**Product**
An arc welding robot arm with six axes, supplied on its stand with wire feeder, wire spool and torch.

**Who needs it**
Small fabricators who weld frames and brackets in batches. We are a specialist maker and sell through dealers, who install and service the robot with hand tools.

**Work**
- Payload 7 kg at the tool face, its centre of mass up to 100 mm ahead of the face and 50 mm off its axis
- Reach 1,632 mm from the foot's axis to the wrist centre
- Straight seams up to 1 m long, 1.2 m out, on tables 700 to 1,100 mm above the platform
- Turns at least 300 degrees about its foot, at 200 degrees a second or more, to serve several tables
- Repeats within 0.1 mm at the wire
- Welds with 350 A at 60% arc time

**Must fit**
- Cell platform with four M16 anchors on a 355 mm square
- ISO 544 S 300 wire spool, 300 x 103 mm
- Water-cooled torch cable with 32 mm plugs

**Limits**
- At most 240 kg complete, without wire, for the platform
- The torch cable must not catch on clamps and fixtures
- Spatter and grinding dust all day
- Any motor can be changed without resetting a gear mesh

**Business**
- 400 a year
- Works cost of the mechanical unit below 14,000 dollars
- The maker is a metalworking and assembly shop. None of its machines that bore to fine limits takes a piece longer than 700 mm, and it cuts only straight-toothed gears for parallel shafts.
- Controller and welding source are separate cabinets.

**Design reasoning**

**What the load asks of each axis**

The worst case is the full load at full stretch. With the load at the tool face, weight and payload ask an estimated 507 N m of the shoulder (J2) and 185 N m of the elbow (J3). A centre 100 mm farther out adds 68.7 N x 0.1 m = 7 N m to each. At the wrist, 7 kg acts 206 mm from the tilt axis: 68.7 N x 0.206 m = 14.2 N m on J5, and at most about as much on J4. J6 sees 68.7 x 0.05 = 3.4 N m.

The farthest end of a 1 m seam lies 1.3 m from the foot's axis. I take the wrist as far out, and 0.45 m above the wire.

**Links and stand**

The shoulder stands 150 mm forward of J1 and 450 mm up. The lower arm is 600 mm long. The wrist lies 860 mm ahead of the elbow and 200 above it, which is 883 mm. Full reach is 150 + 600 + 883 = 1,633 mm.

Bolted straight to the platform, the arm would need 1,591 mm from shoulder to wrist at the highest table, and it has 1,483. A 640 mm pedestal lifts the shoulder to 1,090 mm and cuts the need to 1,239. The pedestal is a 304.8 mm square tube between two plates, welded.

A parallel linkage could keep the J3 drive down on the turret. But motor and reducer weigh 8.3 kg, and at 0.6 m they cost J2 only 49 N m. That is cheaper than a rod with its bearings, so J3's drive sits at the elbow.

**Keeping the torch cable out of the fixtures**

A cable slung outside the forearm would catch on clamps. I run it along the J4 axis instead, through a hollow spindle, past the wrist and through the tool flange. The feeder sits behind the elbow with its outlet on that axis, so the cable is only 949 mm long. With the feeder beside the spool on the turret, it would also have to cross J2 and J3.

The spindle is bored 62 mm. A guide tube inside it, 39 mm clear at its end bushes, passes the 32 mm plugs. The wrist motors' cables wind round that tube. If those motors sat behind the elbow, two nested drive tubes and their bearings would have to share the 11 mm of radius outside the bushes' opening. So both motors lie in the forearm, and the wrist head hangs on one beam, which leaves the cable's path open.

**Drives**

| Axis | Ratio | Rated / peak at the joint |
|---|---|---|
| J1 | 104 | 584 / 1,460 N m |
| J2 | 105 | 604 / 1,512 N m |
| J3 | 105 | 201 / 504 N m |
| J4 | 60 | 32 / 70 N m |
| J5 | 60 | 18 / 36 N m |
| J6 | 48 | 7 / 14 N m |

J2's motor gives 7.2 N m x 105 x 0.8 = 604.8 N m. The next smaller motor would give 201, far below 514. At J3 the 2.4 N m motor is likewise the smallest that will do: the 1.27 N m one would give 107.

J1 to J3 use bought cycloidal reducers, whose own main bearings carry the links. J1's motor stands beside the axis and drives through a 24 : 104 spur pair, because the harness needs the middle. At 230 degrees a second it runs at 3,987 rpm of its 4,000.

J2's carrier is held by twelve M10 on a 92 mm circle. At 36 kN each and a friction of 0.15 they hold 12 x 36 x 0.15 x 0.046 = 2.98 kN m, about twice the peak. A steel ring under their heads keeps them from sinking into the aluminium.

J4 to J6 need high ratios beside an open passage, which suits hypoid gears. We can't cut these, so the three sets are bought as lapped pairs. The spur gears are hobbed here. J6's lay shaft and flange are of tempered 42CrMo4 with the teeth hobbed last, so no quench distorts them.

**Castings at 400 a year**

The moving links up to the wrist head are sand castings in A356-T6. Milled from solid, the lower arm alone would start as a block of about 750 x 175 x 168 mm, 60 kg of aluminium. The cost aim rules that out, and patterns pay back sooner than dies at this volume. Cores give the arm its hollow section, and draft and machining stock are part of the shape. The base is cast iron, since its weight stands still. Guards, brackets and feeder hood are laser-cut sheet.

The lower arm is too long for our fine-boring machines. Both reducer seats are cut in one set-up on a router and held to 0.1 mm either way. The rim screws carry the load, a face ring seals, and the link's true length is measured when the robot is calibrated.

**Stops that give way first**

J1, J2 and J3 have buffered stops. J3's is a steel post in a urethane bush, 100 mm from the axis. Driven against it, the joint pushes with (504 + 192) / 0.1 = 7.0 kN. On a lever of 23.5 mm, the 20 mm neck sees about 210 MPa, below the 345 MPa yield of S355. In a crash at speed the neck should bend before the castings break (their strength at its 20 kN is still to be worked out), and post and bush are renewed.

**Harness and welding current**

The 23 mm harness rises through a pipe in J1 with 600 mm free to twist. Clamped loops take it past J2 and J3. Four C cells keep the encoders' turn counts while the cabinet is off.

Welding with 350 A at 60% heats like 350 x √0.6 = 271 A without a break. The supply lead has two 25 mm² conductors, and the water-cooled torch cable six of 10 mm². A 6 mm acetal plate and plastic bushes insulate the feeder from the arm, and the bought torch mount insulates its own current path. Together they keep the current out of the bearings.

**Building and servicing**

Base, J1 reducer and turret go up first, then lower arm, elbow, forearm tube and forearm. The wrist is built and its meshes set on the bench, then bolted on with dowels. Before the wrist goes on, the harness is drawn through with the connector panel.

Motors locate on spigots. The J4 pinion keeps its own bearings when its motor comes off. For the J5 and J6 motors the wrist is drained and unbolted, but its hypoid and mitre settings stay.

**Check against the brief**

- Payload: within rated torque by estimate (J2 514 of 604, J3 192 of 201, J5 14.2 of 18 N m before the head's own weight and the cable, which are yet to be added). J3's margin of 9 N m is too thin for an estimate, so it is to be worked out from weighed parts and tested. Hard moves may ask about 570 N m of J3, above its 504 peak, so the controller still has to be set to lower the acceleration there until J3 stays within its peak.
- Reach: met, 1,633 mm for 1,632.
- Seams and tables: the wrist position taken above is within reach, 1,239 of 1,483 mm; the torch angles along the seam are to be tested.
- Turning: met, 340 degrees at 230 degrees a second, for 300 at 200.
- Repeatability: missed by these sums when axes reverse, and to be tested. When J6 reverses, its last two meshes, set to 0.02 mm each, would allow 0.13 mm at a wire 110 mm off the axis, where a neck bent 49 degrees puts it. So the torch neck bends only 22 degrees and holds the wire 46 mm off, which cuts this to 0.13 x 46 / 110 = 0.05 mm. That leaves 0.05 mm for all the other axes, which is too little: with J5 bent 26 degrees the wire lies 243 mm off J4's axis, and if J4's mesh had 0.02 mm of play too, at a radius of 67 mm, a reversal of J4 would allow 0.02 x 243 / 67 = 0.07 mm. J1's spur pair, cut with 0.12 mm of play, allows 0.12 x 1,300 / (78 x 24) = 0.08 mm, and 0.02 mm at J5 would allow 0.02 x 460 / 39 = 0.24 mm where gravity doesn't load it. Before release J1's pair must be cut closer, and J4 and J5 need gearing preloaded to run without play, since even 0.02 mm is too much there.
- Welding current: to be tested for heat; the torch neck's maker has to confirm its 350 A at 60%.
- Anchors, spool and plugs: met, with 18 mm holes on a 355 mm square, a 316 x 130 mm spool case and 39 mm clear for the plugs.
- Mass: met by estimate, 207 of 240 kg.
- Torch cable: to be tested. It runs inside the forearm, but lies open for about 250 mm beside the wrist's beam, which needs a guard if it catches.
- Spatter and dust: covers, seals and sleeves are provided; to be tested.
- Motor change: met, with hex keys, and with the wrist taken off for two of the six.
- Cost: not costed; quotes and shop times at 400 a year must be set against the 14,000 dollars. Sand castings, sheet metal, catalogue motors and bought reducers serve it.

Some weak spots remain. The torch cable has no swivel, and J4 and J6 at their ends twist it by 460 degrees, so programs must keep that sum within the 270 degrees its maker allows. J5 and J6 at full speed together can ask 6,150 rpm of a 6,000 rpm motor, so J6 must then be held to 610 degrees a second. The spool bracket sags an estimated 2.5 mm under a full spool; its fatigue is to be worked out, and a rib added if it falls short. No stop keeps arm and torch off turret and pedestal in every pose, so that is left to the controller's interference check.

design.py (build123d, millimetres) builds the pieces and their assembly, and ends with product, the parts list, where each made piece names the folder of its shop programs. Its other words: bodies: what moves as one, the first standing still; joins: how the copies of a body hold; joints: a tree, each at 0 in the pose drawn; stops: copies that meet at the end of a range; couples: gears, screws, belts and cables; cables: drawn only; order: each copy with the way it comes from, and how far; show: about six seconds of the product at work; stands: false if it is held, hung or bolted down; mounted: what a wall, door or bench holds; yearly: how many are made in a year; spec: the ratings, loads, sizes and flows of such a product; drives: what moves each axis; tools: tool points with their payload; harnesses: wires and cables with their ends, holds and runs, cut to length. Part 1 of 5:

FILE: design.py
"""Six-axis arc welding robot, long arm, 7 kg, on its pedestal, with wire feeder, spool and torch.

Each link is drawn in its own frame: x forward, y to the left, z up, with the lower arm upright and the forearm level.
Outlines are lists of corners (u, v) or (u, v, radius): seen along X they are (y, z), along Y (x, z), along Z (x, y).
Profiles of round pieces are lists of (diameter, place along the axis).
"""
import math
from collections import namedtuple
from functools import cache

from build123d import *


# ---------------------------------------------------------------- axes
SHOULDER_X, SHOULDER_Z, LOWER_ARM, ELBOW_RISE, FOREARM, FLANGE_X = 150, 450, 600, 200, 860, 100
POSE = {"J1": -67, "J2": 30, "J3": 6, "J4": -90, "J5": 0, "J6": 90}
# The J3 stop keeps the forearm off the lower arm; the controller's interference check keeps arm and torch off turret, base and pedestal.
TRAVEL = {"J1": (-170, 170), "J2": (-90, 160), "J3": (-216, 74), "J4": (-190, 190), "J5": (-140, 140), "J6": (-270, 270)}
SPEED = {"J1": 230, "J2": 225, "J3": 230, "J4": 430, "J5": 430, "J6": 630}

# ---------------------------------------------------------------- shop standards
DRAFT, STOCK, LEAD = 1.2, 3, 0.5  # castings' draft and machining stock; lead-in chamfer
EDGE_BREAK = 0.3  # on the open cut edges of pieces too large to tumble
THIN, SHEET, BRACKET_T, PANEL_T, PLATE = 1.52, 2.28, 3.04, 4.76, 6.35
GLAND_W, GLAND_DEPTH, GASKET_T, GASKET_GAP = 2.7, 1.6, 1, 0.8  # a 2 mm cord and a flat gasket are squeezed by 20%
PITCH = {3: 0.5, 4: 0.7, 5: 0.8, 6: 1, 8: 1.25, 10: 1.5, 16: 2}
CLEAR = {3: 3.4, 4: 4.5, 5: 5.5, 6: 6.6, 8: 9, 10: 11, 16: 18}
SINK = {3: 6, 4: 7.5, 5: 10, 6: 11, 8: 14, 10: 17, 16: 25}
HEAD = {3: (5.5, 2.5), 4: (7, 3), 5: (8.5, 4), 6: (10, 5), 8: (13, 6), 10: (16, 8), 16: (24, 14)}  # ISO 4762: head, key
SPIGOT_PLAY, BOND = 0.08, 0.02  # play of a reducer in its H7 seat, and round a bearing for its retaining compound
TRUNK_D, BRANCH_D, CLAMP_W, CLAMP_WALL, CLAMP_EAR = 23, 18, 14, 2, 3  # the harness across J1 and beyond J2, and its clamps
WASHER_RING_T, RIM_WASHER = 4.76, (8.4, 16, 3)  # steel under the heads of the reducers' screws, which would sink into the castings
PLUG_D, PLUG_L, GLASS_D, GLASS_L = 10, 6, 16, 6  # plugs M10x1, sight glasses M16x1.5

# ---------------------------------------------------------------- drives
Motor = namedtuple("Motor", "side length cap cap_side flange spigot pilot circle screw shaft shoulder reach key end_screw grams name")
BIG = Motor(130, 124, 32, 84, 12, 110, 5, 145, 8, 19, 8, 40, 6, 6, 9500, "AC servo motor 130 frame 1.5 kW 7.2 N m 200 V 7.5 A 4000 rpm, 90 V brake, absolute encoder, oil seal")
MID = Motor(90, 112, 38, 78, 10, 80, 4, 100, 6, 14, 8, 32, 5, 5, 4300, "AC servo motor 90 frame 0.75 kW 2.4 N m 200 V 4.5 A 5000 rpm, 90 V brake, absolute encoder, oil seal")
SMALL = Motor(60, 82, 24, 54, 7, 50, 3, 70, 5, 14, 5, 30, 5, 0, 1700, "AC servo motor 60 frame 0.4 kW 1.27 N m 200 V 2.6 A 5000 rpm, 90 V brake, absolute encoder, oil seal")
TINY = Motor(40, 92, 24, 38, 8, 30, 3, 46, 4, 8, 9, 33.5, 2, 4, 800, "AC servo motor 40 frame 0.15 kW 0.48 N m 200 V 1.5 A 6000 rpm, 90 V brake, absolute encoder, oil seal")
Gear = namedtuple("Gear", "module teeth width backlash topped", defaults=[0])  # what each tooth is thinned by, and shortened by
CENTRE_GEAR, J1_PINION, WRIST_GEAR = Gear(1.5, 104, 14, 0.06), Gear(1.5, 24, 16, 0.06), Gear(1, 24, 8, 0.03)
# No reduction follows J6's last two stages. The spur pair is cut with 0.04 of play and set to 0.02, like the mitres: together 0.05 at the wire, 46 off the axis.
FLANGE_GEAR, LAY_GEAR, MITRE = Gear(1, 58, 9, 0.02, 0.25), Gear(1, 18, 10, 0.02), Gear(1.25, 20, 6, 0.01)
RATIO = {"J1": 24, "J2": 105, "J3": 105, "J4": 60, "J5": 60, "J6": 15}  # of the cycloidal reducers and hypoid sets
# Crosswise reducers. Along y: the carrier's face, the rim's two faces, the far end. Then diameters: carrier, case, rim.
Reducer = namedtuple("Reducer", "face rim_in rim_out end carrier case rim")
J2_REDUCER, J3_REDUCER = Reducer(-19, -40, -55, -83, 124, 140, 172), Reducer(-49, -73, -85, -114, 86, 98, 124)
BEARINGS = {"686": (6, 13, 5), "698": (8, 19, 6), "6813": (65, 85, 10), "7900": (10, 22, 6), "7200B": (10, 30, 9), "71815": (75, 95, 10), "32005": (25, 47, 15)}
BEARING_GRAMS = {"6813": 140, "7900": 10, "7200B": 32, "71815": 140, "32005": 115}
J1_SEAL, J4_FRONT_SEAL, J4_REAR_SEAL, J5_SEAL, J6_SEAL, J6_FRONT_SEAL = (55, 72, 8), (90, 110, 8), (70, 85, 8), (55, 63, 5), (55, 63, 5), (60, 72, 8)

# ---------------------------------------------------------------- pedestal and base
FOOT_SIDE, FOOT_T, FOOT_R, ANCHORS, POST_SIDE, POST_L, POST_R, TOP_SIDE, TOP_T, TOP_R = 400, 12.7, 15, 355, 304.8, 608, 12.7, 298, 19.05, 10
PEDESTAL = FOOT_T + POST_L + TOP_T
BASE_BOLTS, BASE_FOOT, BASE_TOP, BASE_DECK, BASE_WALL, PANEL_X = 250, 17, 205, 176, 18, -108
BASE_ROWS = [(-6, -105, 139, 121, 80), (194, -105, 112, 101, 75), (203, -103, 108, 97, 72), (212, -98, 98, 87, 64)]  # z, rear, front, half width, front radius
BASE_FEET = [(-144, 0), (-141, 134, 6), (-134, 142, 6), (-92, 142, 10), (-62, 112, 10), (62, 112, 10), (92, 142, 10), (134, 142, 6), (141, 134, 6), (144, 0)]  # left half
PANEL, WINDOW = (-90, 90, 32, 200), (-76, 76, 45, 174)  # y, then z
J1_STOP_X, STOP_PIN_X, STOP_PIN, STOP_PIN_SUNK, J1_BUFFER_D, EARTH = 134, 124, (20, 100), 55, 32, (-92, -124, 64)
STOP_BOSS_SIDE, STOP_BOSS_PLAN = [(85, 100), (122, 100), (150, 172, 20), (150, 214), (85, 214)], [(80, 58), (148, 27, 18), (149, 0)]  # the plan's left half
J1_SUMP, J1_DRAIN = (100, 3), (0, 187)  # under the reducer, and its plug on the base's left
MAIN_SOCKET, SOCKET_BACK, SOCKET_FLANGE, BATTERY, CELL_PITCH = (-52, 130), -100, 4, (42, 82), 27
MODULES = [MAIN_SOCKET[1] + 18 * (k - 1.5) for k in range(4)]  # heights of the socket's three power modules and its signal module
SIGNAL_SOCKETS, USER_SOCKET, AIR_FITTINGS = [(62, 155), (37, 155)], (4, 155), [(-12, 98), (-12, 68)]
HOOD_GLANDS, HOOD_END = [(MAIN_SOCKET[0], MAIN_SOCKET[1] + 22), (MAIN_SOCKET[0], MAIN_SOCKET[1] - 16)], -212
BOARD_X, BOARD_SIDE, BOARD_HOLES = -50, 56, 46

# ---------------------------------------------------------------- J1 and turret
J1_CARRIER, J1_DRUM, J1_SPIGOT, J1_SEAT_Z, TURRET_Z, TURRET_DECK, J1_GEAR_Z, J1_BEARING_Z = 150, 204, 170, 202, 268, 322, 276, 298
PIPE_BORE, PIPE_D, PIPE_COLLAR, PIPE_Z, (PIPE_PRESS, PIPE_GROOVE_Z, PIPE_GROOVE_W) = 48, 55, 62, (175, 320), (0.09, 188, 3.15)
PIPE_BUSH = (51, 8)  # its seat in each mouth of the pipe
J1_STOP_BAR, J1_STOP_Z, J1_STOP_NOSE = (44.45, 76.2), (208, 252, 274), 11  # along z: the nose's tip, its root, the seat in the turret
J1_MOTOR_ANGLE, J1_MOTOR_Z, J2_MOTOR_Y, TURRET_SIDE = 100, 326, 18, -22
J1_RIM_ANGLES = (45, 57, 143, 157, 180, 203, 226, 249, 272, 295, 318)  # all outside the motor's O-ring
TURRET_DISC = [(0, 260), (222, 260), (224, 288), (208, 319), (196, 330), (0, 330)]
TURRET_WALL = [(40, 274), (198, 286, 12), (237, 382, 16), (237, 528, 20), (68, 528, 20), (68, 324, 24), (40, 324)]
TURRET_PROW = [(0, -60), (34, -104), (122, -76, 18), (140, 0), (140, 76, 30), (40, 128), (0, 128)]  # spreads the wall's foot round the disc, to the rim screws on both sides
TURRET_CHEEK = [(0, 310), (84, 310), (84, 322), (52, 322, 30), (52, 380), (0, 380)]  # blends the wall into it on the motor's side
TURRET_SLOPE = [(34, 535), (38, 470), (54, 382), (54, 335), (70, 335), (70, 535)]  # what the wall lacks on the motor's side
TURRET_POCKET = [(148, 299, 10), (190, 302, 10), (216, 368, 10), (122, 368, 10), (122, 330, 10), (148, 328, 12)]
J2_BUFFER, J2_BUFFER_D, J2_BUFFER_L, J2_OVERRUN, EYE = (112, -46, 338), 40, 20, 2, (150, -2, 534)
J2_REAR_BUFFER, J2_REAR_BUFFER_L, J2_LUG_Y = (36, -47), 50, -25
J2_LUG_END = [(0, 23), (0, -10), (16, -23)]  # from the middle of the front buffer's face; the outer corner is cut back to clear the turret while the buffer gives
SPOOL, SPOOL_D, SPOOL_W, SPOOL_MOUTH, DECK_TIE = (-285, 155, 400), 316, 130, (-501, 180, 406), (-140, 66)

# ---------------------------------------------------------------- lower arm: z, half width, outer y, inner y
ARM_ROWS = [(-70, 30, -99, -62), (-54, 55, -104, -61), (-25, 73, -112, -60), (0, 79, -119, -60), (40, 80, -132, -62), (90, 74, -148, -73), (170, 61, -173, -95),
            (245, 55, -195, -107), (320, 52, -196, -113), (450, 52, -196, -114), (495, 53, -196, -113), (530, 55, -194, -99), (565, 57, -179, -91), (600, 57, -160, -90),
            (625, 50, -147, -90), (644, 32, -138, -91)]
ARM_WALL, ARM_EDGE, ARM_ROOM, ARM_LAND, TROUGH_W, TROUGH_Y = 11, 9, (84, 532), -193, 40, -163
CORE_HOLES, CORE_HOLE_D, J2_DISH, J3_DISH = (170, 320, 462), 36, (116, -104), (104, -146)
J2_HUB = [(0, -49), (173, -52), (173, -72), (160, -95), (146, -104), (130, -106), (0, -108)]
J3_HUB = [(0, -80), (125, -82), (125, -100), (119, -143), (112, -148), (0, -150)]
# The cover's front half. Each tongue carries a clamp behind it; the ties of welding lead and gas hose lie in its necks, behind heads that they can't pass.
ARM_COVER = [(0, 193), (16, 193, 3), (16, 200, 2), (9, 200, 2), (9, 210, 2), (20, 210, 3), (20, 235, 3), (12, 235, 2), (12, 250, 4), (44, 250, 6), (44, 518, 6), (11, 518, 2), (11, 535, 2), (20, 535, 3), (20, 549, 3), (0, 549)]

# ---------------------------------------------------------------- elbow and J4
CASE_REAR, CASE_KNEE, CASE_FRONT, CASE_AF, NOSE_AF, GEAR_ROOM = 85, 150, 195, 160, 124, 142
NECK_Z, NECK_RIGHT, NECK_LEFT, SHELF_Z, SHELF_FRONT, J3_MOTOR_Y, ELBOW_SIDE = 55, -56, 70, 90, 50, 0, -52
ELBOW_NECK = [(65, 51), (168, 51), (168, 92, 10), (151, 112, 10), (151, 165), (88, 165), (88, 114, 6), (72, 114, 6), (65, 88)]
ELBOW_WEB = [(-53, -53, 26), (53, -53, 26), (58, 0, 60), (88, 53, 40), (120, 53), (120, 70), (90, 86), (-47, 86, 6)]  # sweeps forward under the neck
ELBOW_HAUNCH = [(20, 73), (64, 73, 12), (66, 56), (95, 56), (95, 112), (73, 112), (63, 89.5, 18), (20, 89.5)]  # blends the feeder's shelf into the neck, above and below
J4_PINION, J4_PINION_BEARINGS, J4_BEARINGS, J4_RING_X, J4_KEY = (108, 28), (62, 95), (140, 172), 116, (119, 137, 8)
J4_RETAINER_D, J4_RETAINER_T = 79, 6
PASSAGE, SPINDLE_END, SPINDLE_THREAD = 62, 200, (72, 1.5)
FEEDER, FEEDER_W, INSULATOR_T = (-234, 30, 252), 136, 6  # rear, front, top
FEEDER_BACK, FEEDER_INLET, FEEDER_POWER, FEEDER_SERVICE = FEEDER[0] - 12, (-48, 232), (-42, 128), (-48, 200)
BUSH_D, BUSH_L, BUSH_COLLAR = 8, 10, 2
FEEDER_SOCKET_X, CABLE_PLUG = FEEDER[1] + 12, (32, 24)  # the mouth of the torch cable's socket; diameter and length of its two plugs
PLUG_KEY, DOG, DOG_SUNK = 6, (3.5, 2.5), 2.3  # a key clocks each plug, and two screws' dog points hold it in
DOOR_Y, DOOR_HINGES, HINGE_L, LEAF_W, LEAF_T, LEAF_HOLES = -14, (-175, -65), 30, 20, 6, (13, 8)  # the holes: from the pin, and from the hinge's middle
LATCH, LATCH_TRAVEL, KEEPER = (-97, 171), 7, (-63, -58, 160)  # the keeper: its two faces and its top
FEEDER_Z = SHELF_Z + PLATE + INSULATOR_T
GUARD_X, GUARD_Z, GUARD_Y = 143, -57, (-58, 64)
# The J3 stop: a post in the elbow casing carries a urethane bush, which a lug on the lower arm meets just past each end of the travel.
J3_STOP_R, J3_STOP_ANGLE, J3_OVERRUN, J3_BUFFER_D, J3_BUFFER_L, J3_STOP_WASHER = 100, 16, 2, 44, 32, (6.4, 28, 2.5)
J3_POST_NECK, J3_POST_FOOT, J3_POST_SUNK, J3_POST_COLLAR, J3_BOSS_X, J3_BOSS_Z = 20, 28, 34, 4, 122, -1
J3_LUG_SIDE = [(-75, 491, 3), (-75, 517, 3), (-118, 522), (-118, 489)]  # on the arm's inner face

# ---------------------------------------------------------------- forearm and wrist, from the wrist's centre; the beam lies toward -y
ARM_AF, TUBE_REAR, TUBE_FRONT, TUBE_BORE, END_WALL, BEAM_REAR, BEAM_FLANGE = 100, -663, -445, 86, 14, -137, -110
TUBE_PADS, TUBE_PAD_Y = (TUBE_REAR + 32, TUBE_FRONT - 32), -54
FOREARM_SECTION = [(50.6, 0), (50, 21, 6), (21, 50, 6), (-86, 50, 10), (-102, 34, 10), (-102.8, 0)]  # upper half
SEAM_Y, SEAM_SLOPE, SEAM_L, SCALLOPS = -45, 9, 292, (60, 122, 186, 250)
COVER_ROWS = [(2, 45, 9), (10, 49, 25), (20, 50, 39), (34, 50, 46), (80, 50, 45), (185, 50, 29), (250, 50, 18), (290, 46, 11)]  # along the seam, half width, height
COVER_WALL, WRIST_MOTOR_X, WRIST_MOTOR_Z = 4.5, -157, 20.5
PINION_Y, J5_OFFSET, J6_OFFSET, PINION_BEARINGS, SPUR_FLOOR, WRIST_GEAR_X = -83, 22, -14, (-106, -57), -116, -131
WRIST_GEAR_L, RETAINER_THREAD, SHAFT_FLAT = PINION_BEARINGS[0] - WRIST_GEAR_X, (32, 1), 3.5
TUNNEL_Y, MOTOR_ROOM_X, GROMMET_AT, GROMMET_ANGLE, GROMMET = -28, -420, (-370, -46), 45, (10, 22, 10)  # the grommet: circle of its channels, outside, length
GUIDE_D, GUIDE_BORE, GUIDE_REAR, GUIDE_FRONT, GUIDE_FLANGE_X = 44.45, 41.275, -788, -416, TUBE_FRONT + END_WALL  # the torch cable's tube through J4
# The wrist motors' cables lie side by side round that tube: the angle of each there, its angle in the grommet, and its channel's bore
WRIST_CABLES = {"J5 encoder": (-33, 45, 4.8), "J5 power": (-11, 135, 5.4), "J6 power": (11, 225, 5.4), "J6 encoder": (33, 315, 4.8)}
BEAM_SIDE = [(-141, -33), (-107, -34), (-107, -68, 3), (-70, -69, 14), (-52, -62, 8), (-47, -48), (70, -48), (70, -102.8), (-141, -102.8)]
BEAM_IN, BEAM_OUT, GEAR_COVER_T, J5_BEARING = -52, -100, 6, (34, 60, 84, 11)  # the bearing: bore, race, outside, width
GEAR_COVER = [(-61, 20, 8), (-36, 48, 10), (23, 48, 44), (53, 13, 24)]  # upper half
GEAR_COVER_PLUGS, GEAR_COVER_GLASS = [(-28, -8), (20, 24), (33, -3), (20, -26)], (-6, 24)
HEAD_BACK, HEAD_FRONT, HEAD_PLATE_X, J6_BEARING = -51, 50, 60, (62, 70, 86, 30)
# The J6 bearing's pilot lies off its axis. Its eight places on the screws move the flange's gear 0.03 either way, and so set the mesh.
J6_SEAT_X, J6_PILOT, J6_PILOT_AT, J6_INNER_X = 58, 84, (0, 0.03), 74
J5_ROLLERS_Y, J6_ROLLERS_X = BEAM_IN - J5_BEARING[3] / 2, 78.5
HEAD_CHEEK = [(-50, 22, 5), (-22, 49, 8), (45, 49)]  # upper half
HEAD_PLATE = [(-51, 49, 4), (24, 49, 8), (49, 24, 8)]  # upper half
FLANGE_BORE, FLANGE_SPIGOT, FLANGE_CIRCLE, FLANGE_THREAD, J6_GEAR_X = 50, 64, 56, (62, 1), 39
HEAD_OIL_WAYS, HEAD_PORT = [(-44.5, -12), (-44.5, 12)], (42, -33)  # from the mitres' room to the spur pair's, and the plug that vents and drains it
MITRE_FRONT, MITRE_BACK, GEAR_WEB, CROSS_BEARINGS, J6_RING_Y = 8.5, 20, 3.5, (-58, -66), -84

# ---------------------------------------------------------------- torch
NECK_START, NECK_BEND_X, NECK_R, NECK_ANGLE, NECK_D, NOZZLE_L = 286, 330, 85, 22, 22, 86
MOUNT_D, MOUNT_BORE, MOUNT_SOCKET_X, NECK_SEAT, NECK_THREAD = 79, 70, 151, 276, (44, 1.5)


def centres(a, b):
    return a.module * (a.teeth + b.teeth) / 2


def polar(radius, angle, about=(0, 0)):
    return (about[0] + radius * math.cos(math.radians(angle)), about[1] + radius * math.sin(math.radians(angle)))


J1_MOTOR = polar(centres(CENTRE_GEAR, J1_PINION), J1_MOTOR_ANGLE)
SHOULDER, J3_ON_ARM, J4_LINE = (SHOULDER_X, SHOULDER_Z), (0, LOWER_ARM), (0, ELBOW_RISE)
J3_STOP = polar(J3_STOP_R, J3_STOP_ANGLE)
PINIONS = [(PINION_Y, J5_OFFSET), (PINION_Y, J6_OFFSET)]
WRIST_MOTORS = [(y + math.sqrt(centres(WRIST_GEAR, WRIST_GEAR) ** 2 - (at - z) ** 2), at) for (y, z), at in zip(PINIONS, (WRIST_MOTOR_Z, -WRIST_MOTOR_Z))]
LAY = (-centres(FLANGE_GEAR, LAY_GEAR), 0)
SLOPE = math.tan(math.radians(DRAFT))

ON_FLOOR = Location()
ON_BASE = Pos(0, 0, PEDESTAL)
ON_TURRET = ON_BASE * Rot(0, 0, POSE["J1"])
ON_ARM = ON_TURRET * Pos(SHOULDER_X, 0, SHOULDER_Z) * Rot(0, POSE["J2"], 0)
ON_ELBOW = ON_ARM * Pos(0, 0, LOWER_ARM) * Rot(0, POSE["J3"], 0)
ON_SPINDLE = ON_ELBOW * Pos(0, 0, ELBOW_RISE) * Rot(POSE["J4"], 0, 0)
ON_FOREARM = ON_SPINDLE * Pos(FOREARM, 0, 0)
ON_HEAD = ON_FOREARM * Rot(0, POSE["J5"], 0)
ON_FLANGE = ON_HEAD * Rot(POSE["J6"], 0, 0)
SEAM = Pos(TUBE_FRONT, SEAM_Y, 0) * Rot(0, 0, -SEAM_SLOPE)
COVER_PLACE, GROMMET_PLACE = SEAM * Pos(0, -GASKET_GAP, 0), Pos(*GROMMET_AT) * Rot(0, 0, -GROMMET_ANGLE)
NECK_END = Pos(NECK_BEND_X, 0, -NECK_R) * Rot(0, NECK_ANGLE, 0) * Pos(14, 0, NECK_R)
SPOOL_SPOUT = Pos(*SPOOL_MOUTH) * Rot(0, -52, 0)


# ================================================================ outlines and plain bodies
def point(axis, at, u=0, v=0):
    return Vector({"X": (at, u, v), "Y": (u, at, v), "Z": (u, v, at)}[axis])


def rect(u0, u1, v0, v1, r=0):
    return [(u0, v0, r), (u1, v0, r), (u1, v1, r), (u0, v1, r)]


def square(side, r=0, about=(0, 0), high=None):
    return rect(about[0] - side / 2, about[0] + side / 2, about[1] - (high or side) / 2, about[1] + (high or side) / 2, r)


def ring(circle, count, start=0, about=(0, 0)):
    return [polar(circle / 2, start + 360 * k / count, about) for k in range(count)]


def grid(us, vs):
    return [(u, v) for u in us for v in vs]


def four(side, about=(0, 0)):
    return [c[:2] for c in square(side, 0, about)]


def both(half, across=1):
    """A symmetric outline from one half; across names the coordinate that changes its sign."""
    return half + [tuple(-n if k == across else n for k, n in enumerate(c)) for c in half[::-1] if c[across]]


def octagon(af, r=0, about=(0, 0), ridge=None):
    """Eight sides. The two flats that a casting's parting crosses, at the angle ridge, rise to it by the draft."""
    corners = {22.5 + 45 * k: (*polar(af / 2 / math.cos(math.pi / 8), 22.5 + 45 * k, about), r) for k in range(8)}
    if ridge is not None:
        corners |= {a: polar(af / 2 + af * SLOPE / 4, a, about) for a in (ridge, ridge + 180)}
    return [corners[a] for a in sorted(corners)]


def shifted(corners, by, closed=True):
    """Each side moved to its left; with each corner, 1 if the line turns left there and -1 if right."""
    spots, out = [Vector(*c[:2]) for c in corners], []
    for k, p in enumerate(spots):
        a, b = (p - spots[k - 1]).normalized(), (spots[(k + 1) % len(spots)] - p).normalized()
        if not closed:
            a, b = (b, b) if k == 0 else (a, a) if k == len(spots) - 1 else (a, b)
        q = p + Vector(-a.Y - b.Y, a.X + b.X) * (by / (1 + a.dot(b)))
        out.append((q.X, q.Y, math.copysign(1, a.cross(b).Z)))
    return out


def inset(corners, by):
    by *= math.copysign(1, sum(a[0] * b[1] - a[1] * b[0] for a, b in zip(corners, corners[1:] + corners[:1])))
    return [(u, v, max(c[2] - by * turn, 0.5) if len(c) > 2 and c[2] else 0) for (u, v, turn), c in zip(shifted(corners, by), corners)]


def outline(axis, at, corners):
    """A closed wire of lines and corner arcs, square to the axis."""
    spots, arcs = [point(axis, at, *c[:2]) for c in corners], []
    for k, (p, c) in enumerate(zip(spots, corners)):
        if len(c) > 2 and c[2]:
            a, b = (spots[k - 1] - p).normalized(), (spots[(k + 1) % len(spots)] - p).normalized()
            half = math.acos(a.dot(b)) / 2
            arcs.append([p + a * (c[2] / math.tan(half)), p + (a + b).normalized() * (c[2] / math.sin(half) - c[2]), p + b * (c[2] / math.tan(half))])
        else:
            arcs.append([p])
    edges = []
    for arc, following in zip(arcs, arcs[1:] + arcs[:1]):
        edges += [Edge.make_three_point_arc(*arc)] if len(arc) > 1 else []
        edges.append(Edge.make_line(arc[-1], following[0]))
    return Wire(edges)


def prism(axis, corners, a, b):
    return Solid.extrude(Face(outline(axis, a, corners)), point(axis, b - a))


def rod(axis, d, a, b, about=(0, 0)):
    return Solid.make_cylinder(d / 2, abs(b - a), Plane(point(axis, min(a, b), *about), z_dir=point(axis, 1)))


def turned(axis, profile, about=(0, 0)):
    section = Wire.make_polygon([point(axis, at, about[0] + d / 2, about[1]) for d, at in profile])
    return Solid.revolve(Face(section), 360, Axis(point(axis, 0, *about), point(axis, 1)))


def sleeve(bore, outside, a, b, lead=LEAD):
    """The profile of a ring with its four edges broken."""
    return [(bore + 2 * lead, a), (outside - 2 * lead, a), (outside, a + lead), (outside, b - lead), (outside - 2 * lead, b), (bore + 2 * lead, b), (bore, b - lead), (bore, a + lead)]


def lofted(axis, sections, ruled=True):
    return Solid.make_loft([outline(axis, at, corners) for at, corners in sections], ruled)


def eased(body, axis, radius, *ends):
    """The body with the edges of its flat ends rounded."""
    way = point(axis, 1)
    return body.fillet(radius, [e for e in body.edges() if any(all(abs((e @ t).dot(way) - at) < 1e-4 for t in (0, 0.5, 1)) for at in ends)])


def drafted(axis, corners, a, b, edge=0, parting=0):
    """A cast block from a to b, widest at the parting."""
    body = lofted(axis, [(at, inset(corners, abs(at - parting) * SLOPE)) for at in sorted({a, parting, b})])
    return eased(body, axis, edge, *({a, b} - {parting})) if edge else body


def hollow(axis, corners, floor, mouth, edge=3, draft=3):
    """A cast pocket, which widens from its floor."""
    return eased(lofted(axis, [(floor, corners), (mouth, inset(corners, -abs(mouth - floor) * math.tan(math.radians(draft))))]), axis, edge, floor)


def smooth(rows, count, start=None, end=None):
    """Rows at even steps, on curves that pass through the given ones and never overshoot them."""
    rates = [[(v - u) / (b[0] - a[0]) for u, v in zip(a, b)] for a, b in zip(rows, rows[1:])]
    slopes = [rates[0], *([2 * p * q / (p + q) if p * q > 0 else 0 for p, q in zip(a, b)] for a, b in zip(rates, rates[1:])), rates[-1]]
    start, end, out = start or rows[0][0], end or rows[-1][0], []
    for i in range(count):
        at = start + (end - start) * i / (count - 1)
        k = max(n for n in range(len(rows) - 1) if rows[n][0] <= at)
        h = rows[k + 1][0] - rows[k][0]
        t = (at - rows[k][0]) / h
        out.append([(1 + 2 * t) * (1 - t) ** 2 * a + t * (1 - t) ** 2 * h * p + t * t * (3 - 2 * t) * b + t * t * (t - 1) * h * q for a, b, p, q in zip(rows[k], rows[k + 1], slopes[k], slopes[k + 1])])
    return out


def bent(axis, path, t, a, b, inside=1):
    """Sheet along a path, its thickness to the left, bent with an inside radius of so many thicknesses."""
    other = shifted(path, t, closed=False)
    turns = [0, *(turn for _, _, turn in other[1:-1]), 0]
    radius = {0: 0, 1: (inside + 1) * t, -1: inside * t}
    return prism(axis, [(*p, radius[n]) for p, n in zip(path, turns)] + [(*p[:2], radius[-n]) for p, n in zip(other, turns)][::-1], a, b)


def flank(gear):
    """Radius and half angle along an involute flank of 20 degrees: the root, then five points from the involute's start to the tip."""
    pitch, pressure = gear.module * gear.teeth / 2, math.radians(20)
    base, root, tip = pitch * math.cos(pressure), pitch - 1.25 * gear.module, pitch + gear.module - gear.topped
    involute, start = lambda angle: math.tan(angle) - angle, max(base, root)
    half = (math.pi * gear.module / 2 - gear.backlash) / (2 * pitch) + involute(pressure)
    return [(r, math.degrees(half - involute(math.acos(min(base / r, 1))))) for r in [root] * (root < base) + [start, (start + pitch) / 2, pitch, (pitch + tip) / 2, tip]]


def toothed(axis, gear, at):
    """A spur gear's rim of teeth; one tooth is centred on the first axis across."""
    side, step, edges = flank(gear), 360 / gear.teeth, []
    for k in range(gear.teeth):
        rising, falling = ([point(axis, at, *polar(r, k * step + way * a)) for r, a in side] for way in (-1, 1))
        for spots in (rising, falling):
            edges += [Edge.make_line(*spots[:2])] if len(spots) > 5 else []
            edges += [Edge.make_three_point_arc(*spots[-5:-2]), Edge.make_three_point_arc(*spots[-3:])]
        edges += [Edge.make_line(rising[-1], falling[-1]), Edge.make_line(falling[0], point(axis, at, *polar(side[0][0], (k + 1) * step - side[0][1])))]
    return Solid.extrude(Face(Wire(edges), [Wire.make_circle(side[0][0] - 1, Plane(point(axis, at), z_dir=point(axis, 1)))]), point(axis, gear.width))


def tip_d(gear):
    return gear.module * (gear.teeth + 2) - 2 * gear.topped


def hob(axis, gear, at):
    """Gives a turned blank its teeth."""
    remove(turned(axis, [c[:2] for c in rect(gear.module * (gear.teeth - 2.5) - 1, tip_d(gear) + 2, at, at + gear.width)]))
    add(toothed(axis, gear, at), clean=False)


def keyed(d, key, a, b, play=0):
    """A shaft along z with its parallel key (DIN 6885) toward +x, or with play the bore for it."""
    return rod("Z", d, a, b) + prism("Z", rect(0, d / 2 + 0.4 * key + play, -key / 2, key / 2), a, b)


def remove(*bodies):
    add(list(bodies), mode=Mode.SUBTRACT)


# ================================================================ machined features
# place: the middle of the feature's mouth, with z out of the metal
Cut = namedtuple("Cut", "kind place d depth corners lead pitch drilled", defaults=(None, 0, 0, 0))


class Side:
    """A plane that looks along an axis, such as Side("-Y", 18), and what is machined from it."""

    def __init__(self, looks, at, frame=Location()):
        self.looks, self.at, self.frame, self.axis, self.sign = looks, at, frame, looks[1], int(looks[0] + "1")

    def place(self, spot=(0, 0), turn=0):
        plane = Plane(point(self.axis, self.at, *spot), point(self.axis, 0, 1), point(self.axis, self.sign))
        return self.frame * plane.location * Rot(0, 0, turn)

    def down(self, by):
        return Side(self.looks, self.at - self.sign * by, self.frame)

    def behind(self):
        return Side("+-"[self.sign > 0] + self.axis, self.at, self.frame)

    def own(self, corners):
        return [(c[0], c[1] if self.looks in ("+X", "-Y", "+Z") else -c[1], *c[2:]) for c in corners]

    def face(self, corners, stock=7):
        return [Cut("face", self.down(-stock).place(), 0, stock, self.own(corners))]

    def pocket(self, corners, depth):
        return [Cut("pocket", self.place(), 0, depth, self.own(corners))]

    def bore(self, d, depth, *spots):
        return [Cut("bore", self.place(s), d, depth) for s in spots or [(0, 0)]]

    def seat(self, d, depth, *spots, lead=LEAD):
        """An H7 bore with a flat floor and a lead-in."""
        return [Cut("seat", self.place(s), d, depth, lead=lead) for s in spots or [(0, 0)]]

    def spot(self, d, stock, *spots):
        return self.down(-stock).bore(d, stock, *spots)

    def back_face(self, d, through, *spots):
        """A land on this side of a wall, cut through the wall's bore from the other."""
        return [Cut("back", self.behind().place(s), d, 5, drilled=through) for s in spots or [(0, 0)]]

    def drill(self, d, depth, *spots, lead=0):
        return [Cut("drill", self.place(s), d, depth, lead=lead) for s in spots]

    def ream(self, d, depth, *spots):
        return [Cut("ream", self.place(s), d, depth, drilled=depth + 1.5) for s in spots]

    def tap(self, d, depth, *spots, pitch=0, drilled=0):
        pitch = pitch or PITCH[d]
        return [Cut("tap", self.place(s), d, depth, pitch=pitch, drilled=drilled or depth + 2.5 * pitch) for s in spots]

    def threaded_bore(self, d, pitch, depth, *spots):
        return self.bore(d - pitch, depth + 2 * pitch, *spots) + [Cut("thread", self.place(s), d, depth, pitch=pitch) for s in spots]

    def port(self, drilled, *spots):
        return self.tap(PLUG_D, drilled - 2 if drilled < 16 else PLUG_L + 3, *spots, pitch=1, drilled=drilled)


def above_and_below(z, by):
    return Side("+Z", z + by), Side("-Z", z - by)


def pilot_drill(cut):
    return round({"tap": cut.d - cut.pitch + 0.01, "ream": cut.d - (0.2 if cut.d < 13 else 0.5)}.get(cut.kind, cut.d), 1)


def swarf(cut):
    """The metal that a feature takes away."""
    if cut.corners:
        return prism("Z", cut.corners, -cut.depth, 0).moved(cut.place)
    profile = [(0, 0), *([(cut.d + 2 * cut.lead, 0), (cut.d, -cut.lead)] if cut.lead else [(cut.d, 0)]), (cut.d, -cut.depth)]
    if cut.kind in ("tap", "ream"):
        profile += [(pilot_drill(cut), -cut.depth), (pilot_drill(cut), -cut.drilled)]
    cone = 0.3 * profile[-1][0] * (cut.kind in ("drill", "tap", "ream"))
    return turned("Z", profile + [(0, profile[-1][1] - cone)]).moved(cut.place * Rot(0, 0, 35))


def machine(cuts):
    for kinds in (("face", "pocket"), ("bore", "seat", "back"), ("drill", "tap", "thread", "ream")):
        if chosen := [swarf(c) for c in cuts if c.kind in kinds]:
            remove(*chosen)


class Screws:
    """Like screws whose heads bear on one side; grip is what they pass before the thread."""

    def __init__(self, side, spots, d, length, grip, standard="ISO4762"):
        self.side, self.spots, self.d, self.length, self.grip, self.standard = side, spots, d, length, grip, standard
        self.thread = math.ceil(length - grip + 1.5 * PITCH[d])

    def clear(self, sunk=0, past=0.5):
        return (self.side.spot(SINK[self.d], sunk, *self.spots) if sunk else []) + self.side.drill(CLEAR[self.d], self.grip + past, *self.spots)

    def clear_from_behind(self):
        return self.side.down(self.grip).behind().drill(CLEAR[self.d], self.grip + 0.5, *self.spots)

    def tapped(self, depth=0):
        return self.side.down(self.grip).tap(self.d, depth or self.thread, *self.spots)

    def places(self):
        return [self.side.place(s) for s in self.spots]


class RadialScrews(Screws):
    """One screw, repeated four times round the x axis."""

    def places(self):
        return [Rot(45 + 90 * k, 0, 0) * self.side.place(*self.spots) for k in range(4)]

    def tapped(self, depth=0):
        [cut] = super().tapped(depth)
        return [cut._replace(place=place * Pos(0, 0, -self.grip)) for place in self.places()]


# ================================================================ screwed joints
PANEL_OUT = Side("-X", PANEL_X - PANEL_T)
DECK, SEAM_FACE = Side("+Z", TURRET_DECK), Side("-Y", 0, SEAM)
J1_MOTOR_SEAT, J2_MOTOR_SEAT, J3_MOTOR_SEAT, J4_MOTOR_SEAT = Side("+Z", J1_MOTOR_Z), Side("+Y", J2_MOTOR_Y), Side("+Y", J3_MOTOR_Y), Side("-Z", NECK_Z)
J3_FLOOR, NECK_SIDE = J3_MOTOR_SEAT.down(31), Side("-Y", NECK_RIGHT)
J3_POST_TIP = NECK_SIDE.down(-J3_POST_COLLAR - J3_BUFFER_L)
GEAR_COVER_OUT = Side("-Y", BEAM_OUT - GASKET_GAP - GEAR_COVER_T)
COVER_SPOTS = grid(SCALLOPS, (-46, 46)) + grid([8], (-24, 24))
TUBE_SEAT, FOREARM_CIRCLE = SPINDLE_END - FOREARM, 73
SPINDLE_DOWEL, TUBE_DOWELS, BEAM_DOWELS, HEAD_DOWELS = (FOREARM_CIRCLE / 2, 0), ring(92, 2, 22.5), grid([-71], (-44, 44)), ring(84, 2, 135)
FLANGE_DOWEL, MOUNT_DOWEL = (0, FLANGE_CIRCLE / 2), (0, -FLANGE_CIRCLE / 2)
HOOD_TOP = Side("+Z", FEEDER[2] + THIN)


def clamp_ears(bore, middle=0):
    return [middle + side * (bore / 2 + 5.8) for side in (-1, 1)]


# The harness is clamped at each end of its flexing loops: link, bundle, the face that the clamp stands on, its places there, and its turn.
CLAMPS = {"Base clamp": ("base", TRUNK_D, Side("+Z", 47 + BRACKET_T), [(26, 0)], 0), "Turret clamp": ("turret", TRUNK_D, Side("+Z", 358 + BRACKET_T), [(-86, 0)], 0),
          "Arm clamp": ("lower arm", BRANCH_D, Side("+Y", ARM_LAND), [(0, 226), (0, 542)], 90), "Elbow clamp": ("elbow", BRANCH_D, Side("-Z", 116 - SHEET), [(158, -80)], 0)}


def clamp_screws(link, bore, side, spots, turn):
    return Screws(side.down(-CLAMP_EAR), [ear for u, v in spots for ear in (grid(clamp_ears(bore, u), [v]) if turn else grid([u], clamp_ears(bore, v)))], 4, 6, CLAMP_EAR)


def leaf_spots(side):
    return [(x + along, DOOR_Y + side * LEAF_HOLES[0]) for x in DOOR_HINGES for along in (-LEAF_HOLES[1], LEAF_HOLES[1])]


def motor_screws(seat, about, motor, length, through=0):
    return Screws(seat.down(-motor.flange), ring(motor.circle, 4, 45, about), motor.screw, length, motor.flange + through)


# Cap screws are of class 12.9, but the J5 bearing's: these are 8.8, tightened to 2.7 N m (4 kN; their thread in the casting bears 6.7).
# All screws and ring nuts but the earth screw and those in plastic are set with threadlocker, which also seals the threads that end in oil.
SCREWS = {
    "Base bolt": Screws(Side("+Z", BASE_FOOT), four(BASE_BOLTS), 16, 35, BASE_FOOT),
    "Panel screw": Screws(PANEL_OUT, grid((-82, 82), (39, 191)) + [(0, 191)], 5, 12, PANEL_T),
    "Socket screw": Screws(PANEL_OUT.down(-SOCKET_FLANGE), [c[:2] for c in square(32, 0, MAIN_SOCKET, 103)], 4, 8, SOCKET_FLANGE),
    "Battery box screw": Screws(PANEL_OUT.down(-SOCKET_FLANGE), four(64, BATTERY)[::2], 4, 8, SOCKET_FLANGE),
    "Battery lid screw": Screws(PANEL_OUT.down(-11), grid((BATTERY[0] - 25, BATTERY[0] + 25), [BATTERY[1]]), 4, 12, 3, "ISO7380"),
    "Board screw": Screws(Side("+X", BOARD_X + 1.6), four(BOARD_HOLES, BATTERY), 3, 8, 1.6),
    "Base tie screw": Screws(Side("+X", PANEL_X + BRACKET_T), grid((-59, -45), [63]), 4, 8, BRACKET_T),
    "Earth screw": Screws(Side("-Y", EARTH[1]), [EARTH[::2]], 6, 10, 0),
    "J1 carrier screw": Screws(Side("+Z", J1_SEAT_Z + 52), ring(116, 8, 22.5), 10, 65, 52),
    "Centre gear screw": Screws(Side("+Z", J1_GEAR_Z + CENTRE_GEAR.width), ring(80, 6), 5, 20, CENTRE_GEAR.width),
    "J1 rim screw": Screws(Side("+Z", TURRET_Z + 45), [polar(93.5, a) for a in J1_RIM_ANGLES], 8, 60, 45),
    "J1 motor screw": motor_screws(J1_MOTOR_SEAT, J1_MOTOR, BIG, 25),
    "J1 pinion screw": Screws(Side("-Z", J1_GEAR_Z + 7), [J1_MOTOR], 6, 16, 3),
    "J1 stop screw": Screws(Side("-Z", J1_STOP_Z[2] - 13), grid((-J1_STOP_X - 11, 11 - J1_STOP_X), (-24, 24)), 8, 30, 13),
    "Turret tie screw": Screws(DECK.down(-BRACKET_T), grid([-50], (-7, 7)), 5, 12, BRACKET_T),
    "Spool bracket screw": Screws(DECK.down(-PLATE), grid((-140, -118), (-20, 20)), 8, 20, PLATE),
    "Spool case screw": Screws(Side("-Y", SPOOL[1] - PLATE), four(40, SPOOL[::2]), 6, 16, PLATE),

    "J2 carrier screw": Screws(Side("+Y", 2), ring(92, 12, 0, SHOULDER), 10, 40, 2 - J2_REDUCER.face),
    "J2 rim screw": Screws(Side("+Y", J2_REDUCER.rim_in), ring(156, 16, 11.25), 6, 25, J2_REDUCER.rim_in - J2_REDUCER.rim_out),
    "J2 motor screw": motor_screws(J2_MOTOR_SEAT, SHOULDER, BIG, 25),
    "J2 input screw": Screws(Side("-Y", J2_REDUCER.end + 7), [SHOULDER], 6, 65, 54),
    "Arm cover screw": Screws(Side("-Y", ARM_LAND - BRACKET_T), grid((-35, 35), (264, 384, 504)), 5, 12, BRACKET_T, "ISO7380"),
    "J3 carrier screw": Screws(J3_FLOOR.down(-WASHER_RING_T), ring(62, 12, 15), 8, 35, J3_FLOOR.at + WASHER_RING_T - J3_REDUCER.face),
    "J3 rim screw": Screws(Side("+Y", J3_REDUCER.rim_in), ring(111, 16, 11.25, J3_ON_ARM), 5, 20, J3_REDUCER.rim_in - J3_REDUCER.rim_out),
    "J3 motor screw": motor_screws(J3_MOTOR_SEAT, (0, 0), MID, 20),
    "J3 input screw": Screws(Side("-Y", J3_REDUCER.end + 12), [(0, 0)], 5, 80, 70),
    "J3 stop screw": Screws(J3_POST_TIP.down(-J3_STOP_WASHER[2]), [J3_STOP], 6, 12, J3_STOP_WASHER[2], "ISO7380"),
    "J4 motor screw": motor_screws(J4_MOTOR_SEAT, J4_PINION, SMALL, 25, J4_RETAINER_T),
    "J4 retainer screw": Screws(J4_MOTOR_SEAT.down(3.3), ring(66, 4, 0, J4_PINION), 3, 10, J4_RETAINER_T - 3.3),
    "J4 bearing screw": Screws(Side("-X", J4_BEARINGS[0] - WASHER_RING_T), ring(107, 6, 0, J4_LINE), 4, 12, WASHER_RING_T),
    "J4 cover screw": Screws(Side("-X", CASE_REAR - 4), ring(157, 8, 22.5, J4_LINE), 4, 12, 4),
    "Guard screw": Screws(J4_MOTOR_SEAT.down(-SHEET), grid([157], (-42, 4, 52)), 5, 12, SHEET),
    "Elbow plate screw": Screws(Side("-Y", NECK_RIGHT - SHEET), [(86, 68), (86, 98), (118, 68)], 6, 12, SHEET),
    "Feeder plate screw": Screws(Side("+Z", SHELF_Z + PLATE), grid((-30, 40), (-36, 26)), 6, 16, PLATE, "ISO7380"),
    "Feeder screw": Screws(Side("-Z", SHELF_Z - BUSH_COLLAR), grid((-210, -80), (-50, 50)), 6, 30, BUSH_COLLAR + PLATE + INSULATOR_T),
    "Hood screw": Screws(HOOD_TOP, grid((-130, -20), [40]), 4, 8, THIN, "ISO7380"),
    "Hinge screw": Screws(HOOD_TOP.down(-3), leaf_spots(1), 4, 12, 3 + THIN, "ISO7380"),
    "Door screw": Screws(HOOD_TOP.down(THIN).behind(), leaf_spots(-1), 4, 6, THIN, "ISO7380"),
    "Tube screw": Screws(Side("+X", TUBE_SEAT + 27), ring(FOREARM_CIRCLE, 8, 22.5), 5, 35, 27),
    "Forearm screw": Screws(Side("+X", GUIDE_FLANGE_X), [polar(FOREARM_CIRCLE / 2, a) for a in (-128, -45, 45, 128)], 5, 25, END_WALL),  # these and the next are in line with the tunnel's mouth
    "Guide screw": Screws(Side("+X", GUIDE_FLANGE_X + BRACKET_T), [polar(FOREARM_CIRCLE / 2, a) for a in (-90, 0, 90)], 5, 30, END_WALL + BRACKET_T),
    "Motor cover screw": Screws(SEAM_FACE.down(-4 - GASKET_GAP), COVER_SPOTS, 4, 12, 4 + GASKET_GAP),
    "Wrist motor screw": Screws(Side("+X", WRIST_MOTOR_X + 14), ring(TINY.circle, 2, 135, WRIST_MOTORS[0]) + ring(TINY.circle, 2, 45, WRIST_MOTORS[1]), 4, 20, 14),
    "Motor gear screw": Screws(Side("+X", WRIST_GEAR_X + WRIST_GEAR.width + 1.5), WRIST_MOTORS, 4, 10, 2, "ISO7380"),
    "Pinion gear screw": Screws(Side("-X", WRIST_GEAR_X - 1.5), PINIONS, 4, 10, 2, "ISO7380"),
    "Beam outer screw": Screws(Side("-X", BEAM_REAR - 13), [(-95.5, (J5_OFFSET + J6_OFFSET) / 2)], 5, 25, 13),
    "Beam screw": Screws(Side("+X", BEAM_FLANGE), grid((-41, -51, -61), (-43, 43)), 5, 35, BEAM_FLANGE - BEAM_REAR),
    "J5 bearing screw": Screws(Side("+Y", BEAM_IN - 4.5), ring(73, 10), 4, 12, 6.5),
    "Head screw": Screws(Side("-Y", -66), [polar(21.5, a) for a in (60, 90, 120, 240, 270, 300)], 4, 22, 15),
    "Gear cover screw": Screws(GEAR_COVER_OUT.down(3.5), [(-54, 4), (-41, 33), (-41, -33), (8, 43), (8, -43), polar(46.5, 20), polar(46.5, -20), (-20, -42.5), (-20, 42.5)], 4, 10, GEAR_COVER_T - 3.5 + GASKET_GAP),
    "Lay mitre screw": Screws(Side("-X", MITRE_FRONT), [LAY], 4, 10, GEAR_WEB + 0.2, "ISO10642"),
    "Cross mitre screw": Screws(Side("+Y", LAY[0] - MITRE_FRONT), [(0, 0)], 4, 10, GEAR_WEB + 0.2, "ISO10642"),
    "J6 ring screw": Screws(Side("-Y", J6_RING_Y), [(0, 0)], 4, 10, GEAR_WEB + 0.2, "ISO10642"),
    "Head plate screw": Screws(Side("+X", HEAD_FRONT + 5), grid([-43], (-41, 41)) + grid([22], (-42, 42)), 4, 12, 5),
    "J6 bearing screw": Screws(Side("+X", J6_SEAT_X + 24), ring(79, 8, 22.5), 3, 30, 24),
    "Adapter screw": Screws(Side("+X", FLANGE_X + 7), ring(FLANGE_CIRCLE, 8, 22.5), 4, 12, 7),
    "Mount screw": RadialScrews(Side("+Z", MOUNT_BORE / 2 + 4.2), [(108, 0)], 4, 12, 4.2, "ISO10642"),
    **{f"{name} screw": clamp_screws(*clamp) for name, clamp in CLAMPS.items()},
}


def tapped(*names):
    return [cut for name in names for cut in SCREWS[name].tapped()]


def cleared(*names, sunk=0):
    return [cut for name in names for cut in SCREWS[name].clear(sunk)]


def seen_from(frame, cuts):
    return [cut._replace(place=frame.inverse() * cut.place) for cut in cuts]


def screwed_ring(name, bore, outside, about=(0, 0)):
    """A flat ring under the heads of a circle of screws."""
    with BuildPart() as plate:
        with BuildSketch(Plane(SCREWS[name].side.place(about))):
            Circle(outside / 2)
            Circle(bore / 2, mode=Mode.SUBTRACT)
        extrude(amount=-WASHER_RING_T)
        machine(cleared(name))
    return plate.part


# ================================================================ pedestal
def top_rim(piece):
    return piece.faces().sort_by(Axis.Z)[-1].outer_wire().edges()


ANCHOR_HOLES = Side("+Z", FOOT_T).drill(CLEAR[16], FOOT_T + 0.5, *four(ANCHORS), lead=LEAD)


def make_pedestal_foot():
    with BuildPart() as plate:
        with BuildSketch():
            RectangleRounded(FOOT_SIDE, FOOT_SIDE, FOOT_R)
            RectangleRounded(240, 240, 30, mode=Mode.SUBTRACT)
        extrude(amount=FOOT_T)
        chamfer(top_rim(plate), EDGE_BREAK)
        machine(ANCHOR_HOLES)
    return plate.part


def make_pedestal_post():
    with BuildPart() as post:
        with BuildSketch():
            RectangleRounded(POST_SIDE, POST_SIDE, POST_R)
            RectangleRounded(POST_SIDE - 2 * PLATE, POST_SIDE - 2 * PLATE, POST_R - PLATE, mode=Mode.SUBTRACT)
        extrude(amount=POST_L)
        chamfer(top_rim(post), EDGE_BREAK)
    return post.part


PEDESTAL_TOP_CUTS = SCREWS["Base bolt"].tapped(TOP_T + 4)


def make_pedestal_top():
    with BuildPart() as plate:
        with BuildSketch():
            RectangleRounded(TOP_SIDE, TOP_SIDE, TOP_R)
            Circle(50, mode=Mode.SUBTRACT)  # vent
        extrude(amount=-TOP_T)
        chamfer(top_rim(plate), EDGE_BREAK)
        machine(PEDESTAL_TOP_CUTS)
    return plate.part


# ================================================================ base
def base_section(rear, front, half, radius):
    return both([(rear - 2.2, 0), (rear, half, 22), (front - 2.2, half, radius), (front + 0.4, 0)])


@cache
def base_body():
    with BuildPart() as body:
        add(lofted("Z", [(z, base_section(*sizes)) for z, *sizes in BASE_ROWS]))
        add(prism("Z", both(BASE_FEET), -8, 30) & drafted("Y", rect(-160, 160, -20, BASE_FOOT + 5), -150, 150))
        add(drafted("Y", rect(PANEL_X - 4.5, -85, PANEL[2] - 3, PANEL[3] + 3), PANEL[0] - 2, PANEL[1] + 2))
        add(drafted("Y", STOP_BOSS_SIDE, -60, 60) & prism("Z", both(STOP_BOSS_PLAN), 100, 220))  # carries the J1 stop
        add(drafted("Y", square(26, 8, EARTH[::2]), EARTH[1] - 2, -EARTH[1], 2))
        add(drafted("Y", rect(-170, 170, -5, BASE_TOP + 4.5), -150, 150), mode=Mode.INTERSECT)
    return body.part


@cache
def base_room():
    with BuildPart() as room:
        low, high = (base_section(*row[1:]) for row in BASE_ROWS[:2])
        add(lofted("Z", [(-8, inset(low, BASE_WALL)), (BASE_DECK - 5, inset(high, BASE_WALL)), (BASE_DECK, inset(high, BASE_WALL + 5))]))
        add(prism("X", rect(*WINDOW, 8), PANEL_X - 8, -80))
        add(rod("Z", PIPE_D - 2 * STOCK, BASE_DECK - 5, BASE_TOP + 8))
    return room.part


BASE_LEFT = Side("+Y", 100)
BASE_CUTS = [
    *Side("-Z", 0).face(square(420)),
    *Side("+Z", BASE_TOP).face(square(420)), *Side("+Z", BASE_TOP).seat(J1_CARRIER, BASE_TOP - J1_SEAT_Z),
    *Side("+Z", J1_SEAT_Z).bore(*J1_SUMP), *Side("+Z", J1_SEAT_Z - 3).seat(PIPE_D, J1_SEAT_Z - 2 - BASE_DECK),
    *tapped("J1 carrier screw"), *Side("+Z", BASE_TOP).ream(STOP_PIN[0] + 0.03, STOP_PIN_SUNK, (STOP_PIN_X, 0)),
    *Side("+Z", J1_SEAT_Z - 3).drill(9, J1_SEAT_Z - 3 - J1_DRAIN[1], (J1_DRAIN[0], 44)), *BASE_LEFT.spot(20, 4, J1_DRAIN), *BASE_LEFT.port(57, J1_DRAIN),
    *Side("-Z", 0).drill(CLEAR[16], BASE_FOOT + 7, *four(BASE_BOLTS)), *Side("+Z", BASE_FOOT).back_face(SINK[16], CLEAR[16], *four(BASE_BOLTS)),
    *Side("-X", PANEL_X).face(rect(-170, 170, PANEL[2] - 6, 270), 6), *tapped("Panel screw"),
    *Side("-Y", EARTH[1]).spot(32, 4, EARTH[::2]), *tapped("Earth screw"),
]


def make_base():
    with BuildPart() as base:
        add(base_body())
        remove(base_room())
        machine(BASE_CUTS)
    return base.part


PANEL_CUTS = [cut for name in ("Socket screw", "Battery box screw", "Base tie screw") for cut in PANEL_OUT.tap(4, 7, *SCREWS[name].spots)]


def make_connector_panel():
    with BuildPart() as panel:
        with BuildSketch(Plane.YZ.offset(PANEL_X)):
            add(Face(outline("Z", 0, rect(*PANEL, 4))))
            with Locations(MAIN_SOCKET):
                RectangleRounded(36, 86, 3, mode=Mode.SUBTRACT)  # cut-out of a size 16 B heavy-duty housing
            with Locations(BATTERY):
                RectangleRounded(59, 59, 8, mode=Mode.SUBTRACT)
            for spots, d in ((SIGNAL_SOCKETS, 16), ([USER_SOCKET], 25), (AIR_FITTINGS, 14)):
                with Locations(*spots):
                    Circle(d / 2 + 0.2, mode=Mode.SUBTRACT)
        extrude(amount=-PANEL_T)
        machine(PANEL_CUTS + cleared("Panel screw"))
    return panel.part


def make_base_tie_bracket():
    with BuildPart() as bracket:
        add(bent("Y", [(PANEL_X, 72), (PANEL_X, 47), (50, 47)], BRACKET_T, -70, 30))
        add(prism("Z", [(-112, -66), (-66, -66, 10), (-12, -24, 10), (35, -24, 3), (35, 24, 3), (14, 24, 10), (-70, -38, 10), (-112, -38)], 40, 80), mode=Mode.INTERSECT)
        machine(cleared("Base tie screw") + tapped("Base clamp screw"))
    return bracket.part


def socket_pegs():
    """The hood's levers snap over them."""
    return [rod("Y", 5, MAIN_SOCKET[0] - 21, MAIN_SOCKET[0] + 21, (-130, MAIN_SOCKET[1] + z)) for z in (-30, 30)]


def make_main_socket():
    with BuildPart() as socket:
        add(prism("X", square(43, 4, MAIN_SOCKET, 113), PANEL_OUT.at, PANEL_OUT.at - SOCKET_FLANGE))
        add(prism("X", square(41, 5, MAIN_SOCKET, 93), PANEL_OUT.at, -136))
        add(prism("X", square(34, 3, MAIN_SOCKET, 80), PANEL_OUT.at, SOCKET_BACK))
        remove(*[prism("X", square(30, 0, (MAIN_SOCKET[0], (a + b) / 2), 1), SOCKET_BACK - 2, SOCKET_BACK) for a, b in zip(MODULES, MODULES[1:])])
        add(socket_pegs())
        machine(cleared("Socket screw"))
    return socket.part


def make_main_plug():
    with BuildPart() as hood:
        add(eased(prism("X", square(43, 6, MAIN_SOCKET, 93), -136, -192), "X", 4, -192))
        for z in (-30, 30):  # locking levers
            add(prism("Y", square(24, 5, (-136, MAIN_SOCKET[1] + z), 14), MAIN_SOCKET[0] - 24, MAIN_SOCKET[0] + 24))
        remove(prism("X", square(41, 5, MAIN_SOCKET, 93), PANEL_X, -136), *socket_pegs())
    return hood.part


def make_cable_gland():
    with BuildPart() as gland:
        with BuildSketch():
            RegularPolygon(12.5, 6, major_radius=False)
        extrude(amount=14)
        add(turned("Z", [(0, 0), (24, 0), (24, 16), (19, 20), (0, 20)]))
        remove(turned("Z", sleeve(22, 34, 4, 7)))
    return gland.part


def make_bulkhead(d, front, bore):
    """A round socket or fitting: a hexagon on the panel, a barrel before it and a thread through it."""
    with BuildPart() as fitting:
        with BuildSketch():
            RegularPolygon(d / 2 + 2, 6, major_radius=False)
        extrude(amount=4)
        add(rod("Z", d, -10, front))
        remove(rod("Z", bore, 6, front))
    return fitting.part


def make_bulkhead_nut(d):
    with BuildPart() as nut:
        with BuildSketch():
            RegularPolygon(d / 2 + 2, 6, major_radius=False)
            Circle(d / 2, mode=Mode.SUBTRACT)
        extrude(amount=4)
    return nut.part


BATTERY_BOX_CUTS = tapped("Battery lid screw", "Board screw")


def make_battery_box():
    with BuildPart() as box:
        add(prism("X", square(73, 4, BATTERY), PANEL_OUT.at, PANEL_OUT.at - SOCKET_FLANGE))
        add(prism("X", square(58, 8, BATTERY), PANEL_OUT.at - 8, BOARD_X - 6))
        add([rod("X", 7, BOARD_X - 6, BOARD_X, s) for s in four(BOARD_HOLES, BATTERY)])
        remove(*[rod("X", 26.4, PANEL_OUT.at - 8, PANEL_OUT.at + 42, s) for s in four(CELL_PITCH, BATTERY)])
        machine(BATTERY_BOX_CUTS + cleared("Battery box screw"))
    return box.part


def make_battery_lid():
    with BuildPart() as lid:
        add(eased(prism("X", square(62, 12, BATTERY), PANEL_OUT.at - 8, PANEL_OUT.at - 11), "X", 1, PANEL_OUT.at - 11))
        machine(cleared("Battery lid screw"))
    return lid.part


def make_cell():  # IEC LR14
    with BuildPart() as cell:
        add(turned("Z", [(0, 0), (26, 0), (26, 48.5), (7, 48.5), (7, 50), (0, 50)]))
    return cell.part


def make_backup_board():  # shares the cells out to the six encoders
    with BuildPart() as board:
        with BuildSketch():
            Rectangle(BOARD_SIDE, BOARD_SIDE)
            with Locations(*four(BOARD_HOLES)):
                Circle(1.6, mode=Mode.SUBTRACT)
        extrude(amount=1.6)
    return board.part


PIPE = [(PIPE_BUSH[0] + 0.6, PIPE_Z[0]), (PIPE_D - 1, PIPE_Z[0]), (PIPE_D + PIPE_PRESS, PIPE_Z[0] + 1), (PIPE_D + PIPE_PRESS, PIPE_GROOVE_Z),
        (PIPE_D - 2 * GLAND_DEPTH, PIPE_GROOVE_Z), (PIPE_D - 2 * GLAND_DEPTH, PIPE_GROOVE_Z + PIPE_GROOVE_W), (PIPE_D + PIPE_PRESS, PIPE_GROOVE_Z + PIPE_GROOVE_W),
        (PIPE_D + PIPE_PRESS, J1_SEAT_Z - 3), (PIPE_COLLAR, J1_SEAT_Z - 3), (PIPE_COLLAR, J1_SEAT_Z),
        (PIPE_D, J1_SEAT_Z), (PIPE_D, PIPE_Z[1] - 1.5), (PIPE_D - 1.5, PIPE_Z[1]), (PIPE_BUSH[0] + 0.6, PIPE_Z[1]), (PIPE_BUSH[0], PIPE_Z[1] - 0.3),
        (PIPE_BUSH[0], PIPE_Z[1] - PIPE_BUSH[1]), (PIPE_BORE, PIPE_Z[1] - PIPE_BUSH[1]), (PIPE_BORE, PIPE_Z[0] + PIPE_BUSH[1]), (PIPE_BUSH[0], PIPE_Z[0] + PIPE_BUSH[1]), (PIPE_BUSH[0], PIPE_Z[0] + 0.3)]


def make_cable_pipe():
    with BuildPart() as pipe:
        add(turned("Z", PIPE))
    return pipe.part


def make_pipe_bush():  # keeps the harness off the steel
    with BuildPart() as bush:
        add(eased(turned("Z", [c[:2] for c in rect(PIPE_BORE - 3, PIPE_D - 0.6, 0, 4)]), "Z", 2.2, 4))
        add(turned("Z", sleeve(PIPE_BORE - 3, PIPE_BUSH[0] + 0.08, 0.5 - PIPE_BUSH[1], 1)))
    return bush.part


def gland(side, bore, about=(0, 0)):
    """The face groove of an O-ring with a 2 mm cord."""
    return turned("Z", [c[:2] for c in rect(bore + 2 - GLAND_W, bore + 2 + GLAND_W, -GLAND_DEPTH, 0)]).moved(side.place(about))
